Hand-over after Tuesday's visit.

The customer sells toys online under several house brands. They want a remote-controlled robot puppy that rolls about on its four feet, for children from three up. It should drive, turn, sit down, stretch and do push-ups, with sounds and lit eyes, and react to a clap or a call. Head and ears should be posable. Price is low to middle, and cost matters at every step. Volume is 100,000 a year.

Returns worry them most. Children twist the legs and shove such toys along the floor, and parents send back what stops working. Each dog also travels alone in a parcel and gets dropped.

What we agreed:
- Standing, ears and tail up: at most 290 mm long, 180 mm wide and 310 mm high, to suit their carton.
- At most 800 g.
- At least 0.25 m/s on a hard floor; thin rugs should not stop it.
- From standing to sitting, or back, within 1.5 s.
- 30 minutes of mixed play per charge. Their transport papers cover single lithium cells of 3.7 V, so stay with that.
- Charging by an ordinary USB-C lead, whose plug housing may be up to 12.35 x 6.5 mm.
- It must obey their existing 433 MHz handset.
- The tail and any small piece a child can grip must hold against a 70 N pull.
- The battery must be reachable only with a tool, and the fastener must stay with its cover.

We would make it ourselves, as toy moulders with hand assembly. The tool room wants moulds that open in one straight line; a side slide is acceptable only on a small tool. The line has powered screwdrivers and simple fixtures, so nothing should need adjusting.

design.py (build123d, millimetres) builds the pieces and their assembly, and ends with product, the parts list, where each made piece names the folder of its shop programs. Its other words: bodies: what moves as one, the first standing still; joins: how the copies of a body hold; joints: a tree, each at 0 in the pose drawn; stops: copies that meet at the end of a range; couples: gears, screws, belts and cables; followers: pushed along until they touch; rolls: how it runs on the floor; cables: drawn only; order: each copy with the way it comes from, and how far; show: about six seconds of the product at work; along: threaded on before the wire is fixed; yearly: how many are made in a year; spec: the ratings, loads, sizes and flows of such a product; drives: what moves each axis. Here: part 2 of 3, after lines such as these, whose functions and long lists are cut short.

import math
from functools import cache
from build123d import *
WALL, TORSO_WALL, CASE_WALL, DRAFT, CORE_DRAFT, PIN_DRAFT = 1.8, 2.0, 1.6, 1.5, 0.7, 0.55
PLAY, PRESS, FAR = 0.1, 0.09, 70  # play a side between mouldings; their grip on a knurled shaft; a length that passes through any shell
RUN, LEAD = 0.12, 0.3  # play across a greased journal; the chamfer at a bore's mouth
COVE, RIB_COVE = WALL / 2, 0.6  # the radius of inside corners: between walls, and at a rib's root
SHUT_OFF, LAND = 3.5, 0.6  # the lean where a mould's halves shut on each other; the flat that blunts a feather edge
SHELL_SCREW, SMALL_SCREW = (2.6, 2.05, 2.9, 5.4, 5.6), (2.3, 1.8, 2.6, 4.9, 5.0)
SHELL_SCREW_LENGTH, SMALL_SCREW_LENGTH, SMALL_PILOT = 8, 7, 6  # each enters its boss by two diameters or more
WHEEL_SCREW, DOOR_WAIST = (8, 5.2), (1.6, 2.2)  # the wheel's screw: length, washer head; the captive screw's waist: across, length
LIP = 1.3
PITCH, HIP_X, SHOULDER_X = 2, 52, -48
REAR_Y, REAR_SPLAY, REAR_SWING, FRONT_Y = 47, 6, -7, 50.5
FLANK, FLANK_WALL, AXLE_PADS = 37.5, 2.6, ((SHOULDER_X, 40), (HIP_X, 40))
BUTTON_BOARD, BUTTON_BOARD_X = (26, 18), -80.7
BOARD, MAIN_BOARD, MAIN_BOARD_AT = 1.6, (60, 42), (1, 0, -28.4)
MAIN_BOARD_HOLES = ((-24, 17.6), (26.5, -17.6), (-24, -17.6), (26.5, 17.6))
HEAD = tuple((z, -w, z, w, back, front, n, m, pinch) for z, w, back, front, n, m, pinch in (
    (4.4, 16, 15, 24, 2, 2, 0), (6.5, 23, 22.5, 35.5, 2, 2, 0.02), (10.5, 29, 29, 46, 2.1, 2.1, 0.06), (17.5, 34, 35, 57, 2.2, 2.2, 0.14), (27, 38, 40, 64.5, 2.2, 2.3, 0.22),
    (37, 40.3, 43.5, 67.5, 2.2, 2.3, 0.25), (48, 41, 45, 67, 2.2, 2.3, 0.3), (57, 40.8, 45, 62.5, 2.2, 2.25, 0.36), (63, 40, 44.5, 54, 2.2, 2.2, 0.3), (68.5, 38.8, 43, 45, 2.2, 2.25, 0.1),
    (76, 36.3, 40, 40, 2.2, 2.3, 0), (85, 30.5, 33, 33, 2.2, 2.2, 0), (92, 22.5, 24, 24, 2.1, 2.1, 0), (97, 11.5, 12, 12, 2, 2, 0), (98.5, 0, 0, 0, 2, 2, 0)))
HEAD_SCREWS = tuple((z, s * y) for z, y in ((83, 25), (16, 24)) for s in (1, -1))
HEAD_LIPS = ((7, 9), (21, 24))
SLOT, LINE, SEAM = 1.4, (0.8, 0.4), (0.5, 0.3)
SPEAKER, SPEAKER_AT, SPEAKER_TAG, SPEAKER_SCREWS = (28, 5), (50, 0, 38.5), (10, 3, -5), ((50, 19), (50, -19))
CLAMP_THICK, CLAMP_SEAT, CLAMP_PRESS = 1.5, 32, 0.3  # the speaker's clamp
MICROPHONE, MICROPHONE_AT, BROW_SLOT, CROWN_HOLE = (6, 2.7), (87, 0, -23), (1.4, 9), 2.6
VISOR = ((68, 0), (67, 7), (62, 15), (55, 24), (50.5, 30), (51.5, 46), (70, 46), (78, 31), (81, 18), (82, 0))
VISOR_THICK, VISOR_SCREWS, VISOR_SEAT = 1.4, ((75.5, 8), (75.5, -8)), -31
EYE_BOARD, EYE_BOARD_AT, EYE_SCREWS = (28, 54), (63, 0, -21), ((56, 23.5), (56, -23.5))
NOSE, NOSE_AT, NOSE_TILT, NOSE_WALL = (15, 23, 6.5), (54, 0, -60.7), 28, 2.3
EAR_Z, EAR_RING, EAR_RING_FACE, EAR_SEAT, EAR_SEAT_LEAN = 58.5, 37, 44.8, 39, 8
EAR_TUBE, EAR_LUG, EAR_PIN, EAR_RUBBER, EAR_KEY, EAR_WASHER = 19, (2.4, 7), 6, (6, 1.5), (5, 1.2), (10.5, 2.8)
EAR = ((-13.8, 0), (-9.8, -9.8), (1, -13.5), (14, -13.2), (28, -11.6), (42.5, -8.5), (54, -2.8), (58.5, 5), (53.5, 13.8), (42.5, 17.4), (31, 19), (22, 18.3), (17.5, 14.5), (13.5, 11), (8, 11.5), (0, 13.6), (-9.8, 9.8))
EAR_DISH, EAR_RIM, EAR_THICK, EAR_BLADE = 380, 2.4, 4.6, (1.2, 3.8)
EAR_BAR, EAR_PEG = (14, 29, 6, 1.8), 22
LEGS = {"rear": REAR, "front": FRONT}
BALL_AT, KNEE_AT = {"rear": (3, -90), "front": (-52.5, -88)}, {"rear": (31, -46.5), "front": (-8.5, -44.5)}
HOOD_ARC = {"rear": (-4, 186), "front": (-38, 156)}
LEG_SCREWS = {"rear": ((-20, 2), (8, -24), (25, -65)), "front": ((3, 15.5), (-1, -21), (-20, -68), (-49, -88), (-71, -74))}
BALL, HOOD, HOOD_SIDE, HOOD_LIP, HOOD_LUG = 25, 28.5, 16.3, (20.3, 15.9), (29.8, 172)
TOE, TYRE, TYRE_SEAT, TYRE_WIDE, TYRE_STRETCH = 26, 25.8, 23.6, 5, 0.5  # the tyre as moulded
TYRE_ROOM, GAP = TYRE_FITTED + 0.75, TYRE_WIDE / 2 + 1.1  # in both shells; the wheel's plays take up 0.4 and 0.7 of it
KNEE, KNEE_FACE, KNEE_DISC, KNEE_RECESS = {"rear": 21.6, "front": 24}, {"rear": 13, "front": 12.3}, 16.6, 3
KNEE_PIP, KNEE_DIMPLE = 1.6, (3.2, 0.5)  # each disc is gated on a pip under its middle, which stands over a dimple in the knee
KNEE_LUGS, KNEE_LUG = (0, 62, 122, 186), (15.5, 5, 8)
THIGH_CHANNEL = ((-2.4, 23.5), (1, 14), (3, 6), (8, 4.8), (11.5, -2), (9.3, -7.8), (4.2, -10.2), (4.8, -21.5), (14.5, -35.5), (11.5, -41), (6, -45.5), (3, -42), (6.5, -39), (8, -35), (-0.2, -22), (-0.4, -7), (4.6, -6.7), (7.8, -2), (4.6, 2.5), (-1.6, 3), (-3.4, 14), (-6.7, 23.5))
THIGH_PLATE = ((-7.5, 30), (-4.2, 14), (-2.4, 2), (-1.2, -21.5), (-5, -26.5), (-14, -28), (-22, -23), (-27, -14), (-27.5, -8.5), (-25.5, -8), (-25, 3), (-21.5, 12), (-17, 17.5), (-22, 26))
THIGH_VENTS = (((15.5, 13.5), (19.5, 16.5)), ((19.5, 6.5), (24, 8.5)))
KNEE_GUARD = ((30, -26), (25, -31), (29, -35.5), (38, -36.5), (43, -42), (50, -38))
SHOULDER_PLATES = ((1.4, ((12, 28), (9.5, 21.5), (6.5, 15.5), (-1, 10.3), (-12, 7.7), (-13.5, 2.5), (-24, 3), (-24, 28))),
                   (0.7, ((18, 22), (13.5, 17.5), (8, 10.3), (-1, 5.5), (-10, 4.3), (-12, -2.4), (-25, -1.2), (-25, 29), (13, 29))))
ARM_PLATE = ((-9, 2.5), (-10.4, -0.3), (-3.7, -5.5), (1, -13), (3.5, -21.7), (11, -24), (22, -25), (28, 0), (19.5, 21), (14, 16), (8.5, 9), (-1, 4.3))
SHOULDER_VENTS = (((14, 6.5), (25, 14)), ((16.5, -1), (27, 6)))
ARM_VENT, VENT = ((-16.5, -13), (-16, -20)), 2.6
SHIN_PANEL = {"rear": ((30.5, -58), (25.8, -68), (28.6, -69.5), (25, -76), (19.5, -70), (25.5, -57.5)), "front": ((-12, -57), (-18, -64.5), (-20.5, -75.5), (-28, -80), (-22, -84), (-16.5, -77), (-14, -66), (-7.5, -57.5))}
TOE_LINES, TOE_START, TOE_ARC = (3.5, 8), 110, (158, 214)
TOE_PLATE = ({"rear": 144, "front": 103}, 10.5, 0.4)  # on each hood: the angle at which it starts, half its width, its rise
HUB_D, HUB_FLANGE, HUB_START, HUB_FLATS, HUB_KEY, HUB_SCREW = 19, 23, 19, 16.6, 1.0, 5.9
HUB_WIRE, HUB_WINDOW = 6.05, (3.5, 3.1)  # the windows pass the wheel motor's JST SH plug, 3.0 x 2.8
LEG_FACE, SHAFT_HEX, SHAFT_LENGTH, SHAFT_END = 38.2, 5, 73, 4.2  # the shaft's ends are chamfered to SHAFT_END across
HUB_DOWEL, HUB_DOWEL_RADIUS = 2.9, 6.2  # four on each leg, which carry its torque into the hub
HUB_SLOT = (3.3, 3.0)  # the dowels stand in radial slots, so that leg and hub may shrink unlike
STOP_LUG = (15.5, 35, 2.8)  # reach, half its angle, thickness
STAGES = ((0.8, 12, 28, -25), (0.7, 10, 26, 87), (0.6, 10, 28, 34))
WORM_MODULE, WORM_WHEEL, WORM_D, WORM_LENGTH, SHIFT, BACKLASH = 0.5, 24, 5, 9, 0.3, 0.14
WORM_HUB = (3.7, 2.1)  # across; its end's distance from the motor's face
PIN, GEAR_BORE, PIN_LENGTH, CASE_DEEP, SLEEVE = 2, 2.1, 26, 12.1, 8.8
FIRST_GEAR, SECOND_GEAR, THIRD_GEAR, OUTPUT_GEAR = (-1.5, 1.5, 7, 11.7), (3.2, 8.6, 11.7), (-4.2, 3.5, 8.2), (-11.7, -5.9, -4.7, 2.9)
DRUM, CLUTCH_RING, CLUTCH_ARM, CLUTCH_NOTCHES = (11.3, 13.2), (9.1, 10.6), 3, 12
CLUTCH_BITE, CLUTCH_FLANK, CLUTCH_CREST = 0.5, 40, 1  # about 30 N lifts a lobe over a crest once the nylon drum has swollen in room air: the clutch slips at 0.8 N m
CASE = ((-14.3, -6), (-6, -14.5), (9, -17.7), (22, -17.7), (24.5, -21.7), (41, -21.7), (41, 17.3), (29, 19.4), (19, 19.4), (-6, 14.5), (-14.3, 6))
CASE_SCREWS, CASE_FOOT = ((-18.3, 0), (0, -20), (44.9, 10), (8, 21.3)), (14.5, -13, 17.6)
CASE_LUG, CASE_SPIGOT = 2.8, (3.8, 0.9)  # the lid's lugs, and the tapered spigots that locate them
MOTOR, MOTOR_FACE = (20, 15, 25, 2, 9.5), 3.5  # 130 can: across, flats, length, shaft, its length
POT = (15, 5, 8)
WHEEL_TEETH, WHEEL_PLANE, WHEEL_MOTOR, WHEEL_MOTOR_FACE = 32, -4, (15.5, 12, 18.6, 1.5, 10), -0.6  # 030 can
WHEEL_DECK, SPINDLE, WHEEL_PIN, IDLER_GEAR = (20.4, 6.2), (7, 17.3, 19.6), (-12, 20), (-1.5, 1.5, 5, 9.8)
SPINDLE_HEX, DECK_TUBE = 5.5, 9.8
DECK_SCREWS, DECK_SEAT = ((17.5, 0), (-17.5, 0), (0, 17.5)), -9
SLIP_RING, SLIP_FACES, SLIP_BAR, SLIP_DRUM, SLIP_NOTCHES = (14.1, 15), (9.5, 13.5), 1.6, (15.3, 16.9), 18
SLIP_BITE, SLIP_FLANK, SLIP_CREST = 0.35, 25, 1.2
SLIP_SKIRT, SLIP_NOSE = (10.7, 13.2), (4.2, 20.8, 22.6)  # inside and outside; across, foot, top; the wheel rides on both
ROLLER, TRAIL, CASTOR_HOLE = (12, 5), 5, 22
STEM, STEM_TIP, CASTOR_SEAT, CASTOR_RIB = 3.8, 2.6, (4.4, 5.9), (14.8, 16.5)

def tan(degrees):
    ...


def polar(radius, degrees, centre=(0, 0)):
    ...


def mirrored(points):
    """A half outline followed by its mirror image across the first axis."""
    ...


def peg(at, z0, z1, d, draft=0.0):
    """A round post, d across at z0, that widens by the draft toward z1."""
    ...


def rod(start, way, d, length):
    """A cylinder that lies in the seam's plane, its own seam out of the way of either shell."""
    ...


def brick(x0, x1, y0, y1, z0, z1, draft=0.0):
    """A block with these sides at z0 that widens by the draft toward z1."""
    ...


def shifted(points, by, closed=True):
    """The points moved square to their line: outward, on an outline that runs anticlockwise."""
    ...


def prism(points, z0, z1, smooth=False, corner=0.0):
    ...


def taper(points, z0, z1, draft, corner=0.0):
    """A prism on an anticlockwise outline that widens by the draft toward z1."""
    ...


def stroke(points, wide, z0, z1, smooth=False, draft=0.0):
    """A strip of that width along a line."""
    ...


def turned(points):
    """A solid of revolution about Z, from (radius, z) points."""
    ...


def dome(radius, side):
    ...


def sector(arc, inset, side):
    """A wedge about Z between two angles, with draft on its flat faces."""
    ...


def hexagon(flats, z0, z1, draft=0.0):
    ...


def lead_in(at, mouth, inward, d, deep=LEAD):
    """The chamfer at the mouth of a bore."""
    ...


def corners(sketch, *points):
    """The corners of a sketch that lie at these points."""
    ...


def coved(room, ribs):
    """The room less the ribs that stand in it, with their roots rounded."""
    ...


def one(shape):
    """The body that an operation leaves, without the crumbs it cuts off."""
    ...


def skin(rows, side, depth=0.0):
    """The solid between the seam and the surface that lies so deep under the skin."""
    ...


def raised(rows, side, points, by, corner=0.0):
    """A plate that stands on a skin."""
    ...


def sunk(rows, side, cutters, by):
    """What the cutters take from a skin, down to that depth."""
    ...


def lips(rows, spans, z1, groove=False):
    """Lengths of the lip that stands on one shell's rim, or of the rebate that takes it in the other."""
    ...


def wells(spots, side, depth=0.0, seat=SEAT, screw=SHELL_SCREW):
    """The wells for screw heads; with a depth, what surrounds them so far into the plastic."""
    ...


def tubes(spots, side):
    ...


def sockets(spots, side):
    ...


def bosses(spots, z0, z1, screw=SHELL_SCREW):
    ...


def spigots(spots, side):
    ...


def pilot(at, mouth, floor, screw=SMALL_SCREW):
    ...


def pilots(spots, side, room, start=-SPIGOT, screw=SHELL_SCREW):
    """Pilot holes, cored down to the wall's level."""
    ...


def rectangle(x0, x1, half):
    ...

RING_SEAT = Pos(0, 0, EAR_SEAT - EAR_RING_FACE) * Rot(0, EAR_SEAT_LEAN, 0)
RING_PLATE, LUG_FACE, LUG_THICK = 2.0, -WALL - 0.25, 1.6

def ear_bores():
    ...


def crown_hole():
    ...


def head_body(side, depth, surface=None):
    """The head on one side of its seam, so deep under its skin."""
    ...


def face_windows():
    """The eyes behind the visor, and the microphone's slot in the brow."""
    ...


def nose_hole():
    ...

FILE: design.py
def make_face_shell():
    room, (x, _, z) = head_body(-1, WALL), MICROPHONE_AT
    # the microphone's tube
    tube = peg((x, 0), z + MICROPHONE[1], -FAR, MICROPHONE[0] + 2.4, CORE_DRAFT) - peg((x, 0), z + 5, z, MICROPHONE[0] + PLAY) - peg((x, 0), z + 1, -FAR - 1, MICROPHONE[0] - 1.6)
    with BuildPart() as shell:
        add(head_body(-1, 0))
        add(room.cut(*bosses(HEAD_SCREWS, 1, -FAR), *bosses(EYE_SCREWS, EYE_BOARD_AT[2] - BOARD, -FAR, SMALL_SCREW), tube), mode=Mode.SUBTRACT)
        add([*spigots(HEAD_SCREWS, -1), *lips(HEAD, HEAD_LIPS, LIP)])
        add([*ear_bores(), crown_hole(), *face_windows(), nose_hole(), *(peg(at, VISOR_SEAT + 1, VISOR_SEAT - 3, SMALL_SCREW[2]) for at in VISOR_SCREWS)], mode=Mode.SUBTRACT)
        add([*pilots(HEAD_SCREWS, -1, room), *pilots(EYE_SCREWS, -1, room, BOARD - EYE_BOARD_AT[2], SMALL_SCREW)], mode=Mode.SUBTRACT)
    return shell.part


def visor_ends():
    return rod((EAR_Z, -FAR, 0), (0, 1, 0), EAR_RING + 0.6, 2 * FAR)


def make_visor():
    with BuildPart() as visor:
        add(skin(HEAD, -1, -PLAY - VISOR_THICK) & taper(mirrored(VISOR)[::-1], -1, -FAR, -CORE_DRAFT))
        add([skin(HEAD, -1, -PLAY), visor_ends()], mode=Mode.SUBTRACT)
        # two bosses that reach into the face
        add([peg(at, VISOR_SEAT - WALL, -FAR, SMALL_SCREW[4], CORE_DRAFT) & skin(HEAD, -1, -VISOR_THICK / 2) for at in VISOR_SCREWS])
        add(pilots(VISOR_SCREWS, -1, skin(HEAD, -1, -0.4), WALL - VISOR_SEAT, SMALL_SCREW), mode=Mode.SUBTRACT)
    return one(visor.part)


def nose_body(depth):
    a, b, high = (NOSE[0] / 2 - depth, NOSE[1] / 2 - depth, NOSE[2] - depth)
    sections = [Wire([Edge.make_ellipse(a * f, b * f, Plane((0, 0, high * h)))]) for f, h in ((1, 0), (0.95, 0.3), (0.82, 0.58), (0.6, 0.81), (0.35, 0.94), (0.1, 1))]
    return Solid.make_loft(sections)


def make_nose():
    with BuildPart() as nose:
        add(nose_body(0))
        add(nose_body(1.5) - peg((0, 0), -1, FAR, SMALL_SCREW[4], CORE_DRAFT), mode=Mode.SUBTRACT)
        add(pilot((0, 0), -1, NOSE[2] - 1.2), mode=Mode.SUBTRACT)
    return nose.part


def make_speaker_clamp():
    """A springy bar; its ring presses on the magnet."""
    high = SPEAKER_AT[2] - SPEAKER[1] - CLAMP_SEAT + CLAMP_PRESS
    with BuildPart() as clamp:
        with BuildSketch():
            SlotCenterToCenter(2 * SPEAKER_SCREWS[0][1], 7, rotation=90)
            with Locations(*((0, y) for _, y in SPEAKER_SCREWS)):
                Circle(SMALL_SCREW[2] / 2, mode=Mode.SUBTRACT)
        extrude(amount=-CLAMP_THICK)
        add(turned(((1.9, 0), (3.1, 0), (3, high), (2, high))))
    return clamp.part


def below_seat(z):
    return brick(-FAR, FAR, -FAR, FAR, z, -FAR).moved(RING_SEAT)


def ring_windows(floor):
    """Windows in the ring's face, under the ear, through which the mould reaches the lugs."""
    half, reach, flat = EAR_LUG[1] / 2 + 0.8, EAR_TUBE / 2 + EAR_LUG[0] + 0.8, EAR_TUBE / 2 - 1
    tube = brick(-FAR, FAR, -flat, flat, 2, -13, CORE_DRAFT)
    return [brick(-half, half, 0, s * reach, 1, -12, -SHUT_OFF) - tube - below_seat(floor) for s in (1, -1)]


def make_ear_ring():
    """Z points out along the ear's axis and X up; the face is at 0."""
    r, tube = EAR_RING / 2, EAR_TUBE / 2
    with BuildPart() as ring:
        with BuildSketch(Plane.XZ):
            with BuildLine():
                Polyline((r - 4.5, 0), (EAR_PIN / 2 + PLAY, 0), (EAR_PIN / 2 + PLAY, -RING_PLATE), (r - 4.5, -RING_PLATE))
                Spline((r - 4.5, -RING_PLATE), (r - 2, -4.6), tangents=((1, 0), (0.02, -1)))
                Polyline((r - 2, -4.6), (r - 1.8, -12), (r + 0.1, -12), (r - 0.1, -4.6))
                Spline((r - 0.1, -4.6), (r - 4.5, 0), tangents=((-0.02, 1), (-1, 0)))
            make_face()
        revolve(axis=Axis.Z)
        # the head's seam runs on across the ring
        wide, deep = math.degrees(SEAM[0] / r), SEAM[1]
        for angle in (0, 180):
            with BuildSketch(Plane.XZ.rotated((0, 0, angle - wide / 2))):
                with BuildLine():
                    Spline((r - 0.1 - deep, -4.6), (r - 4.5, -deep), tangents=((-0.02, 1), (-1, 0)))
                    Polyline((r - 4.5, -deep), (r - 4.7, 1), (r + 1, 1), (r + 1, -12), (r + 0.1 - deep, -12), (r - 0.1 - deep, -4.6))
                make_face()
            revolve(axis=Axis.Z, revolution_arc=wide, mode=Mode.SUBTRACT)
        add(below_seat(0), mode=Mode.SUBTRACT)
        # the tube through the head's wall and the two lugs behind it
        lugs = brick(-EAR_LUG[1] / 2, EAR_LUG[1] / 2, -tube - EAR_LUG[0], tube + EAR_LUG[0], 0, -FAR) - peg((0, 0), 1, -FAR, EAR_TUBE - 2.6)
        add((turned(((tube - 2.4, -1), (tube + 0.07, -1), (tube - 0.08, -14), (tube - 2.2, -14))) + (lugs & below_seat(LUG_FACE + 0.3))) - below_seat(LUG_FACE - LUG_THICK))
        add(ring_windows(LUG_FACE), mode=Mode.SUBTRACT)
    return ring.part


def dish(z):
    """All that lies under the ear's curved surface at that height over the ring."""
    reach = EAR[7][0] + 10
    arc = Edge.make_three_point_arc((0, 0, z), *((r, 0, z - EAR_DISH + math.sqrt(EAR_DISH**2 - r * r)) for r in (reach / 2, reach)))
    return Solid.revolve(Face(Wire([arc, *Wire.make_polygon([arc @ 1, (reach, 0, -20), (0, 0, -20), (0, 0, z)], close=False).edges()])), 360, Axis.Z).moved(Rot(0, 0, 180))


def ear_plate(inset, z0, z1):
    return (prism(shifted(EAR, -inset), -15, 10, smooth=True) & dish(z1)) - dish(z0)


EAR_LIFT = 0.5  # the ear's surface over the ring, at the pivot


@cache
def make_ear_left():
    """The white blade: X runs up the ear from its pivot."""
    low, high = (EAR_LIFT + z for z in EAR_BLADE)
    with BuildPart() as ear:
        add(ear_plate(EAR_RIM, low, high))
        add(ear_plate(EAR_RIM - 1.2, low + 0.7, high - 0.7))  # the tongue that the rim is moulded over
        add(turned(((5, 0), (6.5, 0), (6.6, low + 0.5), (4.9, low + 0.5))))  # the bead that rubs on the ring
        add([peg((0, 0), -5, 10, EAR_PIN + 2 * PLAY), peg((EAR_PEG, 0), -5, 10, 3)], mode=Mode.SUBTRACT)
    return ear.part


@cache
def make_ear_rim_left():
    with BuildPart() as rim:
        add(ear_plate(0, EAR_LIFT + 0.1, EAR_LIFT + EAR_THICK))
        chamfer([e for e in rim.edges() if e.length > 50], 0.9)
        add(prism(shifted(EAR, -EAR_RIM), -15, 10, smooth=True), mode=Mode.SUBTRACT)
        add(ear_plate(EAR_RIM - 1.2, EAR_LIFT + EAR_BLADE[0] + 0.7, EAR_LIFT + EAR_BLADE[1] - 0.7), mode=Mode.SUBTRACT)
    return rim.part


def make_ear_right():
    return mirror(make_ear_left(), Plane.XZ)


def make_ear_rim_right():
    return mirror(make_ear_rim_left(), Plane.XZ)


EAR_PIN_END = -RING_PLATE - 0.8 * EAR_RUBBER[1]  # the friction ring is squeezed by a fifth


def make_ear_bar():
    """The dark bar on the ear carries its pivot, and a peg that keys it to the blade."""
    hub, long, wide, thick = EAR_BAR
    top = EAR_LIFT + EAR_BLADE[1]
    with BuildPart() as bar:
        with BuildSketch(Plane.XY.offset(-5)):
            with BuildSketch(mode=Mode.ADD) as arm:
                Polygon((0, -wide / 2 - 1.2), (long, -wide / 2), (long, wide / 2), (0, wide / 2 + 1.2), align=None)
                fillet(arm.vertices().group_by(Axis.X)[-1], 1.5)
            Circle(hub / 2)
        extrude(amount=20)
        add(dish(top + thick), mode=Mode.INTERSECT)
        add(dish(top), mode=Mode.SUBTRACT)
        add([peg((0, 0), EAR_PIN_END, top + 0.5, EAR_PIN - 0.05, PIN_DRAFT), hexagon(EAR_KEY[0], EAR_PIN_END, EAR_PIN_END - EAR_KEY[1]), peg((EAR_PEG, 0), top, top - 3, 2.9)])
        add(pilot((0, 0), EAR_PIN_END - EAR_WASHER[1], top), mode=Mode.SUBTRACT)
    return bar.part


def make_ear_washer():
    """Keyed to the ear's pivot, so that the friction ring can't undo the screw."""
    with BuildPart() as washer:
        Cylinder(EAR_WASHER[0] / 2, EAR_WASHER[1], align=(Align.CENTER, Align.CENTER, Align.MAX))
        add([hexagon(EAR_KEY[0] + PLAY, -EAR_KEY[1], 1, DRAFT), peg((0, 0), 1, -FAR, SMALL_SCREW[2])], mode=Mode.SUBTRACT)
    return washer.part


# ---------------------------------------------------------------- legs: the pivot at 0, X backward, Y up, Z outward

SPLAY, LEG_Y = {"rear": REAR_SPLAY, "front": 0}, {"rear": REAR_Y, "front": FRONT_Y}
HUB_SEAT = {kind: Rot(SPLAY[kind], 0, 0) * Pos(0, 0, LEG_FACE - LEG_Y[kind]) for kind in LEGS}
HUB_WALL = HUB_KEY + 1.8
HUB_SCREWS, HUB_WIRES = ((HUB_SCREW, 0), (-HUB_SCREW, 0)), ((0, HUB_WIRE), (0, -HUB_WIRE))
HUB_DOWELS = tuple(polar(HUB_DOWEL_RADIUS, 45 + 90 * k) for k in range(4))
CASTOR = Pos(*BALL_AT["front"]) * Rot(0, 0, PITCH) * Rot(-90, 0, 0)


def hood(kind, side, depth):
    """The hood over the ball; with a depth, the room under it."""
    r = HOOD - depth
    if depth and kind == "rear" and side > 0:
        return dome(r, side) & peg((0, 0), -1, HOOD_LIP[1] + WALL - depth, 2 * FAR)
    top = HOOD_SIDE - depth
    with BuildPart() as band:
        add(dome(r, side))
        if not depth:
            start, half, rise = TOE_PLATE
            add(dome(r + rise, side) & sector((start[kind], HOOD_ARC[kind][1] + 24), 0, side) & peg((0, 0), -side, side * half, 2 * FAR))
        add(turned(((0, 0), (HOOD + 5, 0), (HOOD + 5, side * (top - 2.2)), (BALL - 10, side * (top + 2.2)), (0, side * (top + 2.2)))), mode=Mode.INTERSECT)
        if depth == WALL:
            fillet(band.edges().filter_by(GeomType.CIRCLE).filter_by(Plane.XY).sort_by(Axis.Z)[::side][1], 2 * COVE)
        add(sector(HOOD_ARC[kind], depth, side), mode=Mode.INTERSECT)
    return band.part


def deck_spots():
    return [(BALL_AT["rear"][0] + x, BALL_AT["rear"][1] + y) for x, y in DECK_SCREWS]


def leg_body(kind, side, depth, surface=None):
    """A leg on one side of its seam, so deep under its skin."""
    ball, knee, face = Pos(*BALL_AT[kind]), KNEE_AT[kind], KNEE_FACE[kind]
    with BuildPart() as body:
        add(surface or skin(LEGS[kind], side, depth))
        if not depth:
            add(peg(knee, side * face, 0, KNEE[kind], 3))
        add(hood(kind, side, depth).moved(ball))
        if kind == "front":
            add(dome(BALL - depth, side).moved(ball))
        elif side < 0:
            add((dome(BALL - depth, side) & brick(-FAR, FAR, -FAR, FAR, 0 if depth else -GAP, -FAR)).moved(ball))
            add(wells(deck_spots(), side, 0.85 * depth, -DECK_SEAT, SMALL_SCREW), mode=Mode.SUBTRACT)
        floor, r, (wide, deep) = face - KNEE_RECESS, KNEE_DISC / 2, KNEE_DIMPLE
        recess = turned([(x, side * z) for x, z in ((0, floor - deep), (wide / 2, floor - deep), (wide / 2 + deep, floor), (r, floor), (r, face - 1.2), (r + 1.2, face + 0.1), (r + 1.4, face + 6), (0, face + 6))]).moved(Pos(*knee))
        add(peg(knee, side * (floor - 0.85 * depth), side * (face + 6), KNEE_DISC + 2.2 * depth, 10) if depth else recess, mode=Mode.SUBTRACT)
        if side < 0:
            add(brick(-FAR, FAR, -40, FAR, depth, -FAR).moved(HUB_SEAT[kind]), mode=Mode.SUBTRACT)
            if depth:
                add(peg((0, 0), depth * HUB_WALL / WALL, -5, HUB_D + 2, 8).moved(HUB_SEAT[kind]), mode=Mode.SUBTRACT)
    return body.part


def leg_surface(kind, side):
    """A leg's skin with its plates, channels and vents."""
    rows, up = LEGS[kind], side * FAR
    with BuildPart() as surface:
        add(skin(rows, side))
        if kind == "rear":
            add([raised(rows, side, KNEE_GUARD, 0.7), *([raised(rows, side, THIGH_PLATE, 0.6)] if side > 0 else [])])
            add(sunk(rows, side, [prism(SHIN_PANEL[kind], 1 * side, up)], 0.45), mode=Mode.SUBTRACT)
            if side > 0:
                add(sunk(rows, side, [prism(THIGH_CHANNEL, 1, up), *(stroke(vent, VENT + 0.6, 1, up) for vent in THIGH_VENTS)], 0.7), mode=Mode.SUBTRACT)
        else:
            add(raised(rows, side, SHIN_PANEL[kind], 0.6))
            for rise, plate in SHOULDER_PLATES[::-1]:
                add(raised(rows, side, plate, rise))
            arm = [stroke(ARM_PLATE[:7], 1.1, 1, up), stroke(ARM_VENT, VENT, 1, up)] if side > 0 else []
            add(sunk(rows, side, [*arm, *(stroke(vent, VENT, side, up) for vent in SHOULDER_VENTS)], 0.6), mode=Mode.SUBTRACT)
    return surface.part


LUG_AT = polar(*HOOD_LUG, BALL_AT["rear"])


def ball_openings(kind, side):
    """Front: the notch for the toe band and the hole for the castor. Rear: the room in which the tyre turns."""
    ball = Pos(*BALL_AT[kind])
    if kind == "rear":
        mouth = [peg((0, 0), 1, HOOD_SIDE + 3, 2 * HOOD_LIP[0])] if side > 0 else []
        return [part.moved(ball) for part in (peg((0, 0), side * GAP, -side, 2 * TYRE_ROOM, SHUT_OFF), *mouth)]
    fan = (polar(15, TOE_ARC[0]), *(polar(FAR, a) for a in (TOE_ARC[0], sum(TOE_ARC) / 2, TOE_ARC[1])), polar(15, TOE_ARC[1]))
    down = CASTOR.position, (CASTOR * Pos(0, 0, -1)).position - CASTOR.position
    return [taper(fan, side * (TYRE_WIDE / 2 + PLAY), -side, 3).moved(ball), rod(down[0] + down[1] * (CASTOR_RIB[1] + 0.6), down[1], CASTOR_HOLE, FAR)]


def castor_ribs(side):
    """Half of the castor's bearings: a bore in a rib across the ball, and a blind seat in a lug on the ball's screw post."""
    level, (floor, mouth), (top, bottom) = Pos(*BALL_AT["front"]) * Rot(0, 0, PITCH), CASTOR_SEAT, CASTOR_RIB
    lug = taper(((-2.6, -mouth), (2.8, -mouth), (4.5, -2.2), (1.6, -1.4), (0.2, 0.9 - floor), (-2.6, 0.9 - floor)), -side * 0.5, side * BALL, PIN_DRAFT)
    rib = brick(-BALL, BALL + 3, -bottom, -top, -side * 0.5, side * BALL, PIN_DRAFT)
    return [[(part - rod((0, -floor, 0), (0, -1, 0), d + 2 * PLAY, BALL)).moved(level)] for part, d in ((rib, STEM), (lug, STEM_TIP))]


def motor_outline(motor, play, z0, z1):
    """A motor can along Z, its flats square to Y."""
    return peg((0, 0), z0, z1, motor[0] + 2 * play) & brick(-FAR, FAR, -motor[1] / 2 - play, motor[1] / 2 + play, z0, z1)


WHEEL_CENTRES = STAGES[2][0] * (WHEEL_TEETH + STAGES[2][1]) / 2
WORM_CENTRES = (WORM_MODULE * WORM_WHEEL + WORM_D) / 2
WHEEL_IDLER = (WORM_CENTRES, math.sqrt(WHEEL_CENTRES**2 - WORM_CENTRES**2))
WHEEL_MOTOR_AT = Plane((0, WHEEL_MOTOR_FACE, WHEEL_PLANE), x_dir=(-1, 0, 0), z_dir=(0, 1, 0)).location
WHEEL_RIBS = (WHEEL_MOTOR_FACE - 10.5, WHEEL_MOTOR_FACE - 13.5)
IDLER_POST = WHEEL_PLANE + IDLER_GEAR[0] - 2 * PLAY


def wheel_cradle():
    """In the fixed half of the ball: the ribs under the wheel's motor; its stops, and the post of the idler's pin."""
    (wide, _, long, _, _), front = WHEEL_MOTOR, WHEEL_MOTOR_FACE + PLAY
    can = motor_outline(WHEEL_MOTOR, 0.05, -long - PLAY, PLAY).moved(WHEEL_MOTOR_AT)
    ribs = [brick(-wide / 2 - 1.6, wide / 2 + 1.6, y - 0.6, y + 0.6, WHEEL_PLANE, -BALL, CORE_DRAFT) - can for y in (WHEEL_RIBS[1], WHEEL_MOTOR_FACE - 3)]
    stops = [brick(-5, 2, front + 0.05, front + 1.2, WHEEL_PLANE - 3.4, -BALL, CORE_DRAFT), brick(-3, 3, front - long - 1.6, front - long - 0.3, WHEEL_PLANE - 3, -BALL, CORE_DRAFT)]
    return [[part.moved(Pos(*BALL_AT["rear"])) for part in parts] for parts in (ribs, (*stops, peg(WHEEL_IDLER, IDLER_POST, -BALL, 4.6, CORE_DRAFT)))]


def wire_window(at, play, z0, z1):
    (wide, high), (x, y) = HUB_WINDOW, at[:2]
    return prism([(x + a, y + b) for a, b in rectangle(-wide / 2 - play, wide / 2 + play, high / 2 + play)], z0, z1, corner=0.3)


def hub_key(play, z0, z1):
    return motor_outline((HUB_D, HUB_FLATS), play, z0, z1)


@cache
def leg_shell(kind, side):
    """The left leg's outer (1) or inner (-1) shell."""
    room, spots, ball = leg_body(kind, side, WALL), LEG_SCREWS[kind], BALL_AT[kind]
    ribs, posts = castor_ribs(side) if kind == "front" else wheel_cradle() if side < 0 else ([], [])
    inside = [*(bosses(spots, -1, FAR) if side > 0 else tubes(spots, side)), *posts]
    with BuildPart() as shell:
        add(leg_body(kind, side, 0, leg_surface(kind, side)))
        if kind == "rear":
            add(peg(LUG_AT, SMALL_PILOT + 0.8 if side > 0 else -WALL, 0, SMALL_SCREW[4] - 0.4, 2))
        else:
            add([brick(KNEE[kind] / 2 - 2, KNEE_LUG[0] - 0.4, -KNEE_LUG[1] / 2, KNEE_LUG[1] / 2, side * KNEE_LUG[2], 0, 3).moved(Pos(*KNEE_AT[kind]) * Rot(0, 0, a)) for a in KNEE_LUGS])
            steps = [(math.sqrt(HOOD**2 - z * z) - 0.5, z) for z in TOE_LINES]
            toes = [Solid.revolve(Face(Wire.make_polygon([(r, 0, side * z), (HOOD + 1, 0, side * z), (HOOD + 1, 0, side * (z + 4)), (r - 0.1, 0, side * (z + 4))])), 24, Axis.Z) for r, z in steps]
            add([toe.moved(Pos(*ball) * Rot(0, 0, TOE_START)) for toe in toes], mode=Mode.SUBTRACT)
        add(coved(room, ribs).cut(*inside), mode=Mode.SUBTRACT)
        add(ball_openings(kind, side), mode=Mode.SUBTRACT)
        if side > 0:
            add(spigots(spots, side))
            add([*pilots(spots, side, room), *([pilot(LUG_AT, -1, SMALL_PILOT - 0.2)] if kind == "rear" else [])], mode=Mode.SUBTRACT)
        else:
            add(wells(spots, side), mode=Mode.SUBTRACT)
            # the hub's key, dowels, screws and wires
            seat = HUB_SEAT[kind]
            window, *holes = (tuple((seat * Pos(*at, HUB_WALL - 0.9)).position) for at in (HUB_WIRES[1], *HUB_SCREWS))
            add([*sockets(spots, side), hub_key(PLAY, HUB_KEY, -3).moved(seat)], mode=Mode.SUBTRACT)
            add([wire_window(window, 2.5 * PLAY, window[2] - 3, window[2] + 2), *(peg(at, at[2] - 3, at[2] + 2, SMALL_SCREW[2] + 0.2) for at in holes)], mode=Mode.SUBTRACT)
            add([peg(at, HUB_KEY + 0.2, HUB_KEY - 2, HUB_DOWEL + 0.05, -SPLAY[kind] - DRAFT).moved(seat) for at in HUB_DOWELS])
            if kind == "rear":
                idler = (ball[0] + WHEEL_IDLER[0], ball[1] + WHEEL_IDLER[1])
                add([peg(LUG_AT, -WALL, -FAR, SMALL_SCREW[3] - 0.4, 0.6), lead_in(idler, IDLER_POST, -1, PIN + PLAY)], mode=Mode.SUBTRACT)
                add([peg(idler, 0, WHEEL_PIN[0] - PLAY, PIN + PLAY), peg(LUG_AT, 1, -3, SMALL_SCREW[2]), *(peg(at, DECK_SEAT - 1, DECK_SEAT + 3, SMALL_SCREW[2]) for at in deck_spots())], mode=Mode.SUBTRACT)
    return shell.part


def make_rear_outer_left():
    return leg_shell("rear", 1)


def make_rear_inner_left():
    return leg_shell("rear", -1)


def make_front_outer_left():
    return leg_shell("front", 1)


def make_front_inner_left():
    return leg_shell("front", -1)


def make_rear_outer_right():
    return mirror(leg_shell("rear", 1), Plane.XY)


def make_rear_inner_right():
    return mirror(leg_shell("rear", -1), Plane.XY)


def make_front_outer_right():
    return mirror(leg_shell("front", 1), Plane.XY)


def make_front_inner_right():
    return mirror(leg_shell("front", -1), Plane.XY)


def make_knee_disc():
    r, top = KNEE_DISC / 2 - 0.05, KNEE_RECESS - 0.5
    with BuildPart() as disc:
        with BuildSketch(Plane.XZ):
            Polygon((0, 0), (KNEE_PIP / 2, 0), (KNEE_PIP / 2 + 0.4, top - 1.3), (r - 2.2, top - 1.3), (r - 1.2, 0), (r - 0.3, 0), (r, 0.3), (r, top - 0.4), (r - 0.4, top), (r - 1.4, top), (r - 1.5, top - 0.3), (r - 2, top - 0.3), (r - 2.1, top), (0, top), align=None)
        revolve(axis=Axis.Z)
        with BuildSketch(Plane.XY.offset(top)):
            RectangleRounded(6.5, 2, 0.4)
        extrude(amount=0.6)
    return disc.part


def make_toe_band():
    half, inside = TYRE_WIDE / 2, BALL - WALL - 0.15
    with BuildPart() as band:
        with BuildSketch(Plane.XZ.rotated((0, 0, TOE_ARC[0] + 0.3))):
            # the flange lies behind the shells' walls
            edge = [(TOE, 0), (TOE - 0.1, half - 0.4), (TOE - 0.5, half), (inside - 0.15, half), (inside - 0.35, half + 1.3), (inside - 1.3, half + 1.3), (inside - 1.4, 0)]
            Polygon(*mirrored(edge), align=None)
        revolve(axis=Axis.Z, revolution_arc=TOE_ARC[1] - TOE_ARC[0] - 0.6)
    return band.part

def make_hub():
    """Z runs out along the axle from the dog's middle."""
    flange, end, socket = FLANK - FLANK_WALL - 0.4, LEG_FACE + HUB_KEY, SHAFT_LENGTH / 2 + 0.2
    with BuildPart() as hub:
        with BuildSketch(Plane.XZ):
            Polygon((0, HUB_START), (4.2, HUB_START), (4.5, end - 2), (HUB_D / 2 - 1.6, end - 2), (HUB_D / 2 - 1.5, flange - 1.8), (HUB_FLANGE / 2, flange - 1.8), (HUB_FLANGE / 2, flange), (HUB_D / 2, flange), (HUB_D / 2, end - 0.3), (HUB_D / 2 - 0.3, end), (0, end), align=None)
        revolve(axis=Axis.Z)
        add([brick(s * 4, s * (HUB_D / 2 - 1), -2.3, 2.3, flange - 1.8, end - 1, 1) for s in (1, -1)])
        (reach, half, thick), inner = STOP_LUG, HUB_D / 2 - 1
        add(Solid.revolve(Face(Wire.make_polygon([(inner, 0, flange), (reach, 0, flange), (reach - 0.1, 0, flange - thick), (inner + 0.1, 0, flange - thick)])), 2 * half, Axis.Z).moved(Rot(0, 0, -90 - half)))
        with BuildSketch(Plane.XY.offset(end)):
            with PolarLocations(HUB_DOWEL_RADIUS, len(HUB_DOWELS), 45):
                SlotOverall(*HUB_SLOT)
        extrude(amount=-2, mode=Mode.SUBTRACT)
        add([brick(-FAR, FAR, s * HUB_FLATS / 2, s * FAR, LEG_FACE - 0.2, FAR) for s in (1, -1)], mode=Mode.SUBTRACT)
        add([hexagon(SHAFT_HEX + PLAY / 2, socket, 0, PIN_DRAFT).moved(Rot(0, 0, 30)), *(pilot(at, end + 1, end - 7) for at in HUB_SCREWS), *(wire_window(at, 0, end + 1, end - 3) for at in HUB_WIRES)], mode=Mode.SUBTRACT)
        add(peg((0, 0), HUB_START + 0.8, HUB_START - 0.1, SHAFT_HEX + PLAY, 38), mode=Mode.SUBTRACT)
    return hub.part


def make_cross_shaft():
    with BuildPart() as shaft:
        with BuildSketch():
            RegularPolygon(SHAFT_HEX / 2, 6, major_radius=False)
        extrude(amount=SHAFT_LENGTH / 2, both=True)
        add(turned(mirrored(((0, -SHAFT_LENGTH / 2), (SHAFT_END / 2, -SHAFT_LENGTH / 2), (SHAFT_END / 2 + 2, 2 - SHAFT_LENGTH / 2)))), mode=Mode.INTERSECT)
    return shaft.part


# ---------------------------------------------------------------- wheels and castors


def make_wheel():
    """The outer half of the rear ball, with the tyre's rim. It rides on its clutch, under the screw's washer head."""
    half, inside, (nose, foot, top), (low, high) = TYRE_WIDE / 2, BALL - WALL, SLIP_NOSE, SLIP_FACES
    bore, floor, under = (nose + RUN) / 2, top - PLAY / 2, foot + PLAY / 2
    on = lambda r, z: (math.sqrt(r * r - z * z), z)
    with BuildPart() as wheel:
        with BuildSketch(Plane.XZ) as section:
            with BuildLine():
                mouth, hub = on(BALL, WHEEL_SCREW[1] / 2 + 0.25)[::-1], on(inside, 22.7)
                ThreePointArc(on(BALL, half), on(BALL, 15), mouth)
                Polyline(mouth, (WHEEL_SCREW[1] / 2 + 0.15, floor), (bore, floor), (bore, under), (4.6, under), hub)
                # the sleeve on the clutch's skirt, and the drum
                last, under_dome, roots = hub, lambda r: on(inside, r)[::-1], []
                for r, outer, z in (((SLIP_SKIRT[1] + RUN) / 2, SLIP_SKIRT[1] / 2 + 1.2, high + 3 * PLAY), (SLIP_DRUM[0] + 0.02, SLIP_DRUM[1], low - 2 * PLAY)):
                    RadiusArc(last, under_dome(r - 0.08), inside)
                    last = under_dome(outer + PLAY)
                    Polyline(under_dome(r - 0.08), (r, z + LEAD), (r + LEAD, z), (outer, z), last)
                    roots += [under_dome(r - 0.08), last]
                RadiusArc(last, on(inside, 7.5), inside)
                Polyline(on(inside, 7.5), (TYRE_SEAT - 1.4, -half), (TYRE_SEAT - 0.3, -half), (TYRE_SEAT - 0.04, 0.3 - half), (TYRE_SEAT + 0.02, half), on(BALL, half))
            make_face()
            fillet(corners(section, hub, *roots), RIB_COVE)
        revolve(axis=Axis.Z)
        notch = taper(shifted(wheel_lobe(PLAY), 0.04), low - 3 * PLAY, high + 3 * PLAY, -PIN_DRAFT)
        add([notch.moved(Rot(0, 0, 360 * k / SLIP_NOTCHES)) for k in range(SLIP_NOTCHES)], mode=Mode.SUBTRACT)
    return wheel.part


def wheel_lobe(beyond=0.0):
    return lobe(SLIP_RING[1], SLIP_DRUM[0] + SLIP_BITE, SLIP_FLANK, SLIP_CREST, beyond)


def make_wheel_clutch():
    """A cap that the wheel's screw clamps on the spindle's hexagon. A bar carries its springy ring, whose two lobes click round the wheel's drum."""
    (low, high), (inner, outer), (nose, foot, top), (_, start, end) = SLIP_FACES, (d / 2 for d in SLIP_SKIRT), SLIP_NOSE, SPINDLE
    hole, shoulder, lean = SMALL_SCREW[0] / 2 + PLAY, start + 1.4, tan(PIN_DRAFT)
    with BuildPart() as clutch:
        with BuildSketch(Plane.XY.offset(low)):
            Circle(SLIP_RING[1])
            Circle(SLIP_RING[0], mode=Mode.SUBTRACT)
            with PolarLocations(0, 2):
                Polygon(*wheel_lobe(), align=None)
            Rectangle(SLIP_BAR, sum(SLIP_RING))
            Circle(outer)
            Circle((inner + outer) / 2, mode=Mode.SUBTRACT)
        extrude(amount=high - low)
        with BuildSketch(Plane.XZ):
            Polygon((inner + (start - low) * lean, low), (outer, low), (outer, high), (outer - (shoulder - high) * lean, shoulder - LEAD), (outer - 0.5, shoulder), (4.5, shoulder + 0.4), (4.3, foot), (nose / 2, foot),
                    (nose / 2, top - 0.2), (nose / 2 - 0.2, top), (hole, top), (hole, start), (inner, start), align=None)
        revolve(axis=Axis.Z)
        add([hexagon(SPINDLE_HEX + PLAY / 2, end + PLAY, start - 1, CORE_DRAFT), lead_in((0, 0), start, 1, SPINDLE_HEX + PLAY)], mode=Mode.SUBTRACT)
    return clutch.part


def spindle(z):
    """The diameter of the wheel's spindle, which tapers toward its shoulder."""
    return SPINDLE[0] + 2 * (SPINDLE[1] - z) * tan(PIN_DRAFT)


def make_tyre():
    with BuildPart() as tyre:
        with BuildSketch(Plane.XZ) as section:
            with Locations(((TYRE + TYRE_SEAT - TYRE_STRETCH) / 2, 0)):
                Rectangle(TYRE - TYRE_SEAT + TYRE_STRETCH, TYRE_WIDE)
            fillet(section.vertices().group_by(Axis.X)[-1], 0.8)
        revolve(axis=Axis.Z)
    return tyre.part


@cache
def make_wheel_deck_left():
    (r, z), top = WHEEL_DECK, WHEEL_DECK[1] + CASE_WALL
    can, pin_end, end = WHEEL_PLANE + WHEEL_MOTOR[1] / 2, sum(WHEEL_PIN) + PLAY, SPINDLE[1] - PLAY
    with BuildPart() as deck:
        with BuildSketch(Plane.XZ):
            mouth = (spindle(z + LEAD) + RUN) / 2
            Polygon((mouth, z + LEAD), (mouth + LEAD, z), (r, z), (r - 0.3, top), (DECK_TUBE / 2 + 0.15, top), (DECK_TUBE / 2, end), ((spindle(end) + RUN) / 2, end), align=None)
        revolve(axis=Axis.Z)
        add([*bosses(DECK_SCREWS, DECK_SEAT + 0.85 * WALL, z + 0.5, SMALL_SCREW), peg(WHEEL_IDLER, pin_end + 1, z + 0.5, 4.6, 2)])
        add([brick(-5, 5, y - 0.6, y + 0.6, can + 0.05, z + 0.5, 1) for y in WHEEL_RIBS])
        add([peg(WHEEL_IDLER, 0, pin_end, PIN + PLAY), lead_in(WHEEL_IDLER, z, 1, PIN + PLAY), *(pilot(at, DECK_SEAT + 1, z) for at in DECK_SCREWS)], mode=Mode.SUBTRACT)
    return deck.part


def make_wheel_deck_right():
    return mirror(make_wheel_deck_left(), Plane.XY)


REAR_LEG = Pos(HIP_X, -REAR_Y, 0) * Rot(0, -REAR_SWING, 0) * Rot(90 - REAR_SPLAY, 0, 0)
FRONT_LEG = Pos(SHOULDER_X, -FRONT_Y, 0) * Rot(90, 0, 0)
TILTED = Rot(0, PITCH, 0)
TYRE_DROP = (TYRE - 0.8) * math.cos(math.radians(REAR_SPLAY)) + (TYRE_WIDE / 2 - 0.8) * math.sin(math.radians(REAR_SPLAY)) + 0.8
BODY = Pos(0, 0, TYRE_DROP - (TILTED * REAR_LEG * Pos(*BALL_AT["rear"])).position.Z) * TILTED
AXLE_DROP = (BODY * FRONT_LEG * CASTOR).position.Z - ROLLER[0] / 2
FORK_WIDE = ROLLER[1] + 0.6 + 2 * 1.8


def make_castor_fork():
    """Z runs up the stem from the ball's centre; the roller trails along X."""
    crown, collar, half, (point, mouth) = -CASTOR_RIB[1] - 0.5, 0.4 - CASTOR_RIB[0], ROLLER[1] / 2 + 0.3, CASTOR_SEAT
    front = ((-half, -AXLE_DROP - 4), (-half, crown - 1.8), (half, crown - 1.8), (half, -AXLE_DROP - 4), (FORK_WIDE / 2, -AXLE_DROP - 4), (FORK_WIDE / 2, crown), (-FORK_WIDE / 2, crown), (-FORK_WIDE / 2, -AXLE_DROP - 4))
    side = ((-4, crown + 1), (-4, -AXLE_DROP + 1), (-1, -AXLE_DROP - 2.8), (TRAIL + 2.5, -AXLE_DROP - 2.8), (TRAIL + 3.5, -AXLE_DROP + 1), (TRAIL + 1, crown + 1))
    with BuildPart() as fork:
        add([taper(front, 0, s * 10, -0.6).moved(Plane.YZ.location) for s in (1, -1)])
        add(prism(side, -10, 10, corner=1).moved(Plane.XZ.location), mode=Mode.INTERSECT)
        # the stem: lower journal, the collar that keeps it in, upper journal and point
        r, tip = STEM / 2, STEM_TIP / 2
        add(turned(((0, crown - 1), (r, crown - 1), (r, collar), (r + 0.8, collar + 0.1), (r + 0.8, collar + 1.1), (r - 0.1, collar + 1.2), (tip, -mouth - 0.5), (tip, -point - 0.25), (0.5, -point), (0, -point))))
        add(rod((TRAIL, -FAR, -AXLE_DROP), (0, 1, 0), PIN - PRESS, 2 * FAR), mode=Mode.SUBTRACT)
    return fork.part


def make_roller():
    with BuildPart() as roller:
        with BuildSketch(Plane.XZ):
            r, half = ROLLER[0] / 2, ROLLER[1] / 2
            Polygon(*mirrored(((PIN / 2 + PLAY, half), (2.3, half), (2.5, 1.2), (r - 1.9, 1.2), (r - 1.7, half), (r - 0.6, half), (r, half - 1))), align=None)
        revolve(axis=Axis.Z)
    return roller.part


# ---------------------------------------------------------------- gears


def toothed(module, count, shift, z0, z1):
    """An involute spur gear, 20 degrees, with a tooth on X. Its roots are rounded, the wheels' fully."""
    pitch, pressure = module * count / 2, math.radians(20)
    base, root, tip = pitch * math.cos(pressure), pitch + module * (shift - 1.25), pitch + module * (shift + (1 if shift < 0 else 0.95))
    involute = lambda a: math.tan(a) - a
    thick = module * (math.pi / 2 + 2 * shift * math.tan(pressure) - BACKLASH * (0.5 if shift else 1))
    half = lambda r: math.degrees(thick / (2 * pitch) + involute(pressure) - involute(math.acos(min(base / r, 1))))
    foot = base if shift < 0 else root + module * (0.4 if shift else 0.25)
    edges = []
    for k in range(count):
        a, b = 360 * k / count, 360 * (k + 1) / count
        spot = lambda r, angle: (*polar(r, angle), z0)
        for s in (-1, 1):
            edges.append(Edge.make_three_point_arc(*(spot(r, a + s * half(r)) for r in (base, (base + tip) / 2, tip))))
            if foot < base:
                edges.append(Edge.make_line(spot(foot, a + s * half(base)), spot(base, a + s * half(base))))
        edges += [Edge.make_line(spot(tip, a - half(tip)), spot(tip, a + half(tip))), Edge.make_three_point_arc(spot(foot, a + half(base)), spot(root, (a + b) / 2), spot(foot, b - half(base)))]
    return Solid.extrude(Face(Wire(edges)), (0, 0, z1 - z0))


def gear_bore(low):
    return [peg((0, 0), -FAR, FAR, GEAR_BORE), lead_in((0, 0), low, 1, GEAR_BORE)]


def worm_wheel(low, high, step, end):
    module, pinion, _, _ = STAGES[2]
    with BuildPart() as gear:
        add([toothed(WORM_MODULE, WORM_WHEEL, 0, low, high), peg((0, 0), step, high, 7.7, 1), toothed(module, pinion, SHIFT, step, end)])
        add(gear_bore(low), mode=Mode.SUBTRACT)
    return gear.part


def make_worm_gear():
    return worm_wheel(*FIRST_GEAR)


def make_wheel_idler():
    return worm_wheel(*IDLER_GEAR)


def make_second_gear():
    low, step, high = SECOND_GEAR
    with BuildPart() as gear:
        add([toothed(*STAGES[1][:2], SHIFT, low, step), toothed(STAGES[2][0], STAGES[2][2], -SHIFT, step, high)])
        add(gear_bore(low), mode=Mode.SUBTRACT)
    return gear.part


def make_third_gear():
    low, step, high = THIRD_GEAR
    with BuildPart() as gear:
        add([toothed(*STAGES[0][:2], SHIFT, low, step), toothed(STAGES[1][0], STAGES[1][2], -SHIFT, step, high)])
        add([*gear_bore(low), turned(((2.6, step + 1.8), (6.3, step + 1.8), (6.4, high + 1), (2.5, high + 1)))], mode=Mode.SUBTRACT)
    return gear.part


CLUTCH_FACES = (OUTPUT_GEAR[0] - PLAY, OUTPUT_GEAR[1] - PLAY)
CLUTCH_MIDDLE = sum(CLUTCH_FACES) / 2


def lobe(ring, crest, flank, wide, beyond):
    """The outline of a lobe on X; carried on beyond its crest, that of a notch."""
    return mirrored([(x, (x - crest) / tan(flank) - wide / 2) for x in (ring - 0.4, crest + beyond)])


def leg_lobe(beyond=0.0):
    return lobe(CLUTCH_RING[1], DRUM[0] + CLUTCH_BITE, CLUTCH_FLANK, CLUTCH_CREST, beyond)


def sleeve(z):
    """The diameter of the clutch's sleeve, which tapers both ways from its ring."""
    return SLEEVE - 2 * abs(z - CLUTCH_MIDDLE) * tan(PIN_DRAFT)


def make_output_gear():
    low, web, step, high = OUTPUT_GEAR
    with BuildPart() as gear:
        with BuildSketch(Plane.XZ):
            Polygon((0, web), (DRUM[0], web), (DRUM[0], low), (DRUM[1], low), (DRUM[1] - 0.1, step), (0, step), align=None)
        revolve(axis=Axis.Z)
        add(toothed(STAGES[0][0], STAGES[0][2], -SHIFT, step, high))
        add([peg((0, 0), high, low, sleeve(high) + RUN, PIN_DRAFT), lead_in((0, 0), web, 1, sleeve(web) + RUN), turned(((5.9, step), (8, step), (8.1, high + 1), (5.8, high + 1)))], mode=Mode.SUBTRACT)
        with BuildSketch(Plane.XY.offset(low)):
            with PolarLocations(0, CLUTCH_NOTCHES):
                Polygon(*leg_lobe(2 * PLAY), align=None)
        extrude(amount=web - low, mode=Mode.SUBTRACT)
    return gear.part


def make_clutch():
    """A sleeve on the cross shaft, with two arms that the clutch ring drives."""
    (low, high), end = CLUTCH_FACES, CASE_DEEP + CASE_WALL
    with BuildPart() as clutch:
        with BuildSketch(Plane.XY.offset(low)):
            Rectangle(CLUTCH_ARM, 2 * CLUTCH_RING[0])
            Circle(CLUTCH_RING[0] - PLAY, mode=Mode.INTERSECT)
        extrude(amount=high - low)
        add(turned(((0, -end), (sleeve(-end) / 2 - LEAD, -end), *((sleeve(z) / 2, z) for z in (LEAD - end, CLUTCH_MIDDLE, end - LEAD)), (sleeve(end) / 2 - LEAD, end), (0, end))))
        add([hexagon(SHAFT_HEX + PLAY / 2, 0, s * FAR, PIN_DRAFT).moved(Rot(0, 0, 30)) for s in (1, -1)], mode=Mode.SUBTRACT)
        add([lead_in((0, 0), s * end, -s, SHAFT_HEX + 3 * PLAY, 0.5) for s in (1, -1)], mode=Mode.SUBTRACT)
    return clutch.part


def make_clutch_ring():
    """Its two lobes click round the output gear's drum; the forks slide on the sleeve's arms, so the ring is free to go oval."""
    (low, high), (inner, outer), fork = CLUTCH_FACES, CLUTCH_RING, 1.8
    with BuildPart() as ring:
        with BuildSketch(Plane.XY.offset(low)):
            Circle(outer)
            Circle(inner, mode=Mode.SUBTRACT)
            with PolarLocations(0, 2):
                Polygon(*leg_lobe(), align=None)
            with GridLocations(CLUTCH_ARM + PLAY + fork, 2 * inner - 1, 2, 2):
                RectangleRounded(fork, 2, 0.4)
        extrude(amount=high - low)
    return ring.part


WORM_LEAD = math.pi * WORM_MODULE


@cache
def worm_blank():
    """A right-handed worm of one start, about its middle; its groove crosses X at 0."""
    tip, root = WORM_D / 2 + WORM_MODULE * 0.95, WORM_D / 2 - 1.2 * WORM_MODULE
    half = lambda r: WORM_LEAD / 4 + 0.04 + (r - WORM_D / 2) * tan(20)
    section = Face(Wire.make_polygon([(root, 0, -half(root)), (tip + 0.1, 0, -half(tip + 0.1)), (tip + 0.1, 0, half(tip + 0.1)), (root, 0, half(root))]))
    turn = Solid.sweep(section, Edge.make_helix(WORM_LEAD, WORM_LEAD, WORM_D / 2), is_frenet=True)
    with BuildPart() as worm:
        Cylinder(tip, WORM_LENGTH, rotation=(0, 0, 90))
        for k in range(-4, 4):
            add(turn.moved(Pos(0, 0, k * WORM_LEAD)), mode=Mode.SUBTRACT)
    return worm.part


def worm_bore(motor, along):
    """Blind, so that the shaft's end sets the worm's place: its middle stands so far along from the motor's face."""
    d, mouth = motor[3] - PRESS, WORM_HUB[1] - along
    return turned(((0, motor[4] - along), (d / 2, motor[4] - along), (d / 2, mouth + 0.5), (d / 2 + LEAD, mouth), (d / 2 + LEAD, -FAR), (0, -FAR)))


def worm(motor, along):
    with BuildPart() as part:
        add([worm_blank(), peg((0, 0), WORM_HUB[1] - along, 0, WORM_HUB[0])])
        add(worm_bore(motor, along), mode=Mode.SUBTRACT)
    return part.part


def make_leg_worm():
    return worm(MOTOR, LEG_WORM_AT)


def make_wheel_worm():
    return worm(WHEEL_MOTOR, WHEEL_WORM_AT)


WHEEL_WORM_AT = WHEEL_IDLER[1] - WHEEL_MOTOR_FACE
WHEEL_GEAR = (WHEEL_PLANE + WHEEL_MOTOR[1] / 2 + 0.6, WHEEL_DECK[1] - 0.3)


def make_wheel_gear():
    (d, start, end), (low, high), thrust = SPINDLE, WHEEL_GEAR, WHEEL_DECK[1] - PLAY
    with BuildPart() as gear:
        add([toothed(STAGES[2][0], WHEEL_TEETH, -SHIFT, low, high), hexagon(SPINDLE_HEX, start, end)])
        add(turned(((0, high), (5.2, high), (5, thrust), (spindle(thrust) / 2, thrust), (spindle(start - 0.15) / 2, start - 0.15), (d / 2 - 0.15, start), (0, start))))
        add([pilot((0, 0), end + 1, end - 6), peg((0, 0), end - 7.5, low - 1, 3, 1.5)], mode=Mode.SUBTRACT)
    return gear.part


# ---------------------------------------------------------------- leg gearbox: the axle at 0, X toward the dog's middle, Y up


def gear_centres():
    centres = [(0, 0)]
    for module, pinion, wheel, way in STAGES:
        centres.append(polar(module * (pinion + wheel) / 2, way, centres[-1]))
    return centres


CENTRES = gear_centres()
MOTOR_X = CENTRES[3][0] + WORM_CENTRES
LEG_WORM_AT = CENTRES[3][1] - MOTOR_FACE
MOTOR_AT = Plane((MOTOR_X, MOTOR_FACE, 0), x_dir=(0, 0, 1), z_dir=(0, 1, 0)).location
GEAR_ENDS = ((THIRD_GEAR[0], THIRD_GEAR[-1]), (SECOND_GEAR[0], SECOND_GEAR[-1]), (FIRST_GEAR[0], FIRST_GEAR[-1]))
POT_TAB = (5, 10.5)


def case_body(side, depth):
    return taper(shifted(CASE, CASE_WALL - depth + 0.15), 0, side * (CASE_DEEP + CASE_WALL - depth), -CORE_DRAFT, corner=3.2 - depth)


def case_openings(side):
    """The seat of the motor's end boss, and the window for its terminals."""
    end = MOTOR_FACE - MOTOR[2]
    return [rod((MOTOR_X, end + 1, 0), (0, -1, 0), 10 + 2 * PLAY, FAR), brick(CASE[5][0] - 1, FAR, end + 1, end + 5.5, side * 6, -side, 2)]


def case_half(side):
    floor, top = side * CASE_DEEP, side * (CASE_DEEP + CASE_WALL)
    can = motor_outline(MOTOR, 0.05, -MOTOR[2] - PLAY, PLAY).moved(MOTOR_AT)
    ribs = [brick(MOTOR_X - MOTOR[1] / 2 - 1.3, CASE[5][0] + 1, y - 0.6, y + 0.6, side * 3, top, CORE_DRAFT) - can for y in (MOTOR_FACE - 4, MOTOR_FACE - 17)]
    ribs[0] = ribs[0] - brick(0, MOTOR_X - MOTOR[1] / 2 + 4, -FAR, FAR, 0, side * FAR, -CORE_DRAFT)
    ribs[1] = ribs[1] - peg(CENTRES[1], 0, side * FAR, 21, -CORE_DRAFT) - brick(0, MOTOR_X - 4, -FAR, FAR, 0, side * FAR, -CORE_DRAFT)
    nose = brick(MOTOR_X - 4.5, CASE[5][0] + 1, MOTOR_FACE + 0.2, MOTOR_FACE + 1.4, -side, top, 0.5) - rod((MOTOR_X, 0, 0), (0, 1, 0), 6 + 2 * PLAY, 10)
    pin_end = PIN_LENGTH - CASE_DEEP + PLAY if side > 0 else floor
    mouths = [(at, ends[side > 0] + side * 0.2) for at, ends in zip(CENTRES[1:], GEAR_ENDS)]
    posts = [peg(at, z, floor + side * 0.5, 4.2, CORE_DRAFT) for at, z in mouths]
    posts += [peg(at, pin_end + 1, top - 0.5, 4.4, 3) for at in CENTRES[1:] if side > 0]
    bearing = peg((0, 0), OUTPUT_GEAR[-1] + 0.2, top, SLEEVE + 2.4, CORE_DRAFT) if side > 0 else None
    with BuildPart() as case:
        add(case_body(side, 0))
        add([peg(at, CASE_LUG if side > 0 else -6.5, 0, SMALL_SCREW[4] + 0.6, 1) for at in CASE_SCREWS])
        add([peg(at, 0, CASE_SPIGOT[1] + PLAY * (side > 0), CASE_SPIGOT[0] + PLAY * (side > 0), -12) for at in CASE_SCREWS], mode=Mode.SUBTRACT if side > 0 else Mode.ADD)
        x, y, z = CASE_FOOT
        add(taper(((x - 4, y - 2), (x + 4, y - 2), (x + 4, y), (x - 4, y)), top - side * 0.3, side * (z + 3), -0.5))
        if side > 0:
            add(peg((0, 0), top - 0.3, top + 3, POT[0] + 2.8) - peg((0, 0), top, top + 4, POT[0] + 2 * PLAY) - brick(-POT_TAB[0] - PLAY, POT_TAB[0] + PLAY, 0, FAR, top, FAR))
        add(case_body(side, CASE_WALL).cut(*ribs, nose, *([bearing] if bearing else [])), mode=Mode.SUBTRACT)
        add(posts)
        add([*case_openings(side), peg((0, 0), top + side, 0, sleeve(top + side) + RUN, PIN_DRAFT), *(peg(at, pin_end, -floor, PIN + PLAY / 2, PIN_DRAFT) for at in CENTRES[1:])], mode=Mode.SUBTRACT)
        mouth = OUTPUT_GEAR[-1] + 0.2 if side > 0 else floor
        add([lead_in((0, 0), mouth, side, sleeve(mouth) + RUN), *(lead_in(at, z, side, PIN + 2 * PLAY) for at, z in mouths)], mode=Mode.SUBTRACT)
        add([peg(at, CASE_LUG + 1, -1, SMALL_SCREW[2]) if side > 0 else pilot(at, CASE_SPIGOT[1] + 0.1, -5.2) for at in CASE_SCREWS], mode=Mode.SUBTRACT)
        if side > 0:
            add([peg(at, CASE_LUG, FAR, SMALL_SCREW[3] - 0.2, 0.5) for at in CASE_SCREWS], mode=Mode.SUBTRACT)
        slot = SHELL_SCREW[2] / 2
        add(brick(x - slot, x + slot, y - 3, y + 1, side * z, side * (z + 4), 1) + rod((x, y - 3, side * z), (0, 1, 0), 2 * slot, 4), mode=Mode.SUBTRACT)
    return case.part


def make_gearcase():
    return case_half(-1)


def make_gearcase_lid():
    return case_half(1)


# ---------------------------------------------------------------- boards: where their sockets stand, on each board

# The sockets in the main board's front half are plugged before the axles go in. Those in its rear half lie open to the fingers until the rear axle goes in last.
MAIN_SOCKETS = {"cell": (-12.5, 17.5), "charge": (-0.9, 17.5), "shoulder motor": (6.2, 17.5), "hip pot": (13.3, 17.5), "right wheel": (19.8, 17.5),
                "chest": (-8, -17.5), "hip motor": (6.2, -17.5), "shoulder pot": (13.3, -17.5), "left wheel": (19.8, -17.5)}
EYE_SOCKETS = {"neck": (-9.5, 0), "speaker": (-9.5, 12), "microphone": (9.5, 10)}
BUTTON_SOCKETS = {"chest": (0, -5.2), "neck": (0, 5.3)}  # the neck's opens upward at the board's top edge, above the belly's rim
CELL_POLES = ("GND", "GND", "TEMP", "CELL", "CELL")
NECK_POLES = ("VCC", "GND", "MIC", "REMOTE", "EYE_R", "EYE_L", "SPK_N", "SPK_P")
CHEST_POLES = ("BUTTON", *NECK_POLES, "LAMP", "CHARGING")
XH_HIGH, PH_HIGH, SH_HIGH, XH_PITCH, SH_LYING = 7, 6, 4.3, 2.5, (2.6, 1.5)  # JST XH, PH and SH, upright; SH lying: its mouth, and its wires' height
ZH_HIGH, ZH_PITCH = 4.5, 1.5  # JST ZH, upright: the charging lead alone has it, so that it can't be swapped with a motor's
BOARD_CORNER, BOARD_HOLE = 1.5, 2.7


def bare_board(size, holes=()):
    with BuildPart() as board:
        with BuildSketch():
            RectangleRounded(*size, BOARD_CORNER)
            for at in holes:
                with Locations(at):
                    Circle(BOARD_HOLE / 2, mode=Mode.SUBTRACT)
        extrude(amount=BOARD)
    return board.part


EYE_BOARD_HOLES = tuple((x - EYE_BOARD_AT[0], y) for x, y in EYE_SCREWS)


def make_main_board():
    return bare_board(MAIN_BOARD, MAIN_BOARD_HOLES)


def make_eye_board():
    return bare_board(EYE_BOARD, EYE_BOARD_HOLES)


def make_button_board():
    return bare_board(BUTTON_BOARD)


# ---------------------------------------------------------------- bought parts


def make_screw(d=SHELL_SCREW[0], length=SHELL_SCREW_LENGTH):
    """Pan-head tapping screw with a cross recess."""
    head, high = round(1.9 * d, 1) / 2, 0.83 * d
    with BuildPart() as screw:
        with BuildSketch(Plane.XZ):
            Polygon((0, -length), (0.1 * d, -length), (d / 2, 0.8 * d - length), (d / 2, 0), (head, 0), (head, 0.48 * d), (0.64 * d, high), (0, high), align=None)
        revolve(axis=Axis.Z)
        with BuildSketch(Plane.XY.offset(high)):
            Rectangle(d, 0.22 * d)
            Rectangle(0.22 * d, d)
        extrude(amount=-0.45 * d, mode=Mode.SUBTRACT)
    return screw.part
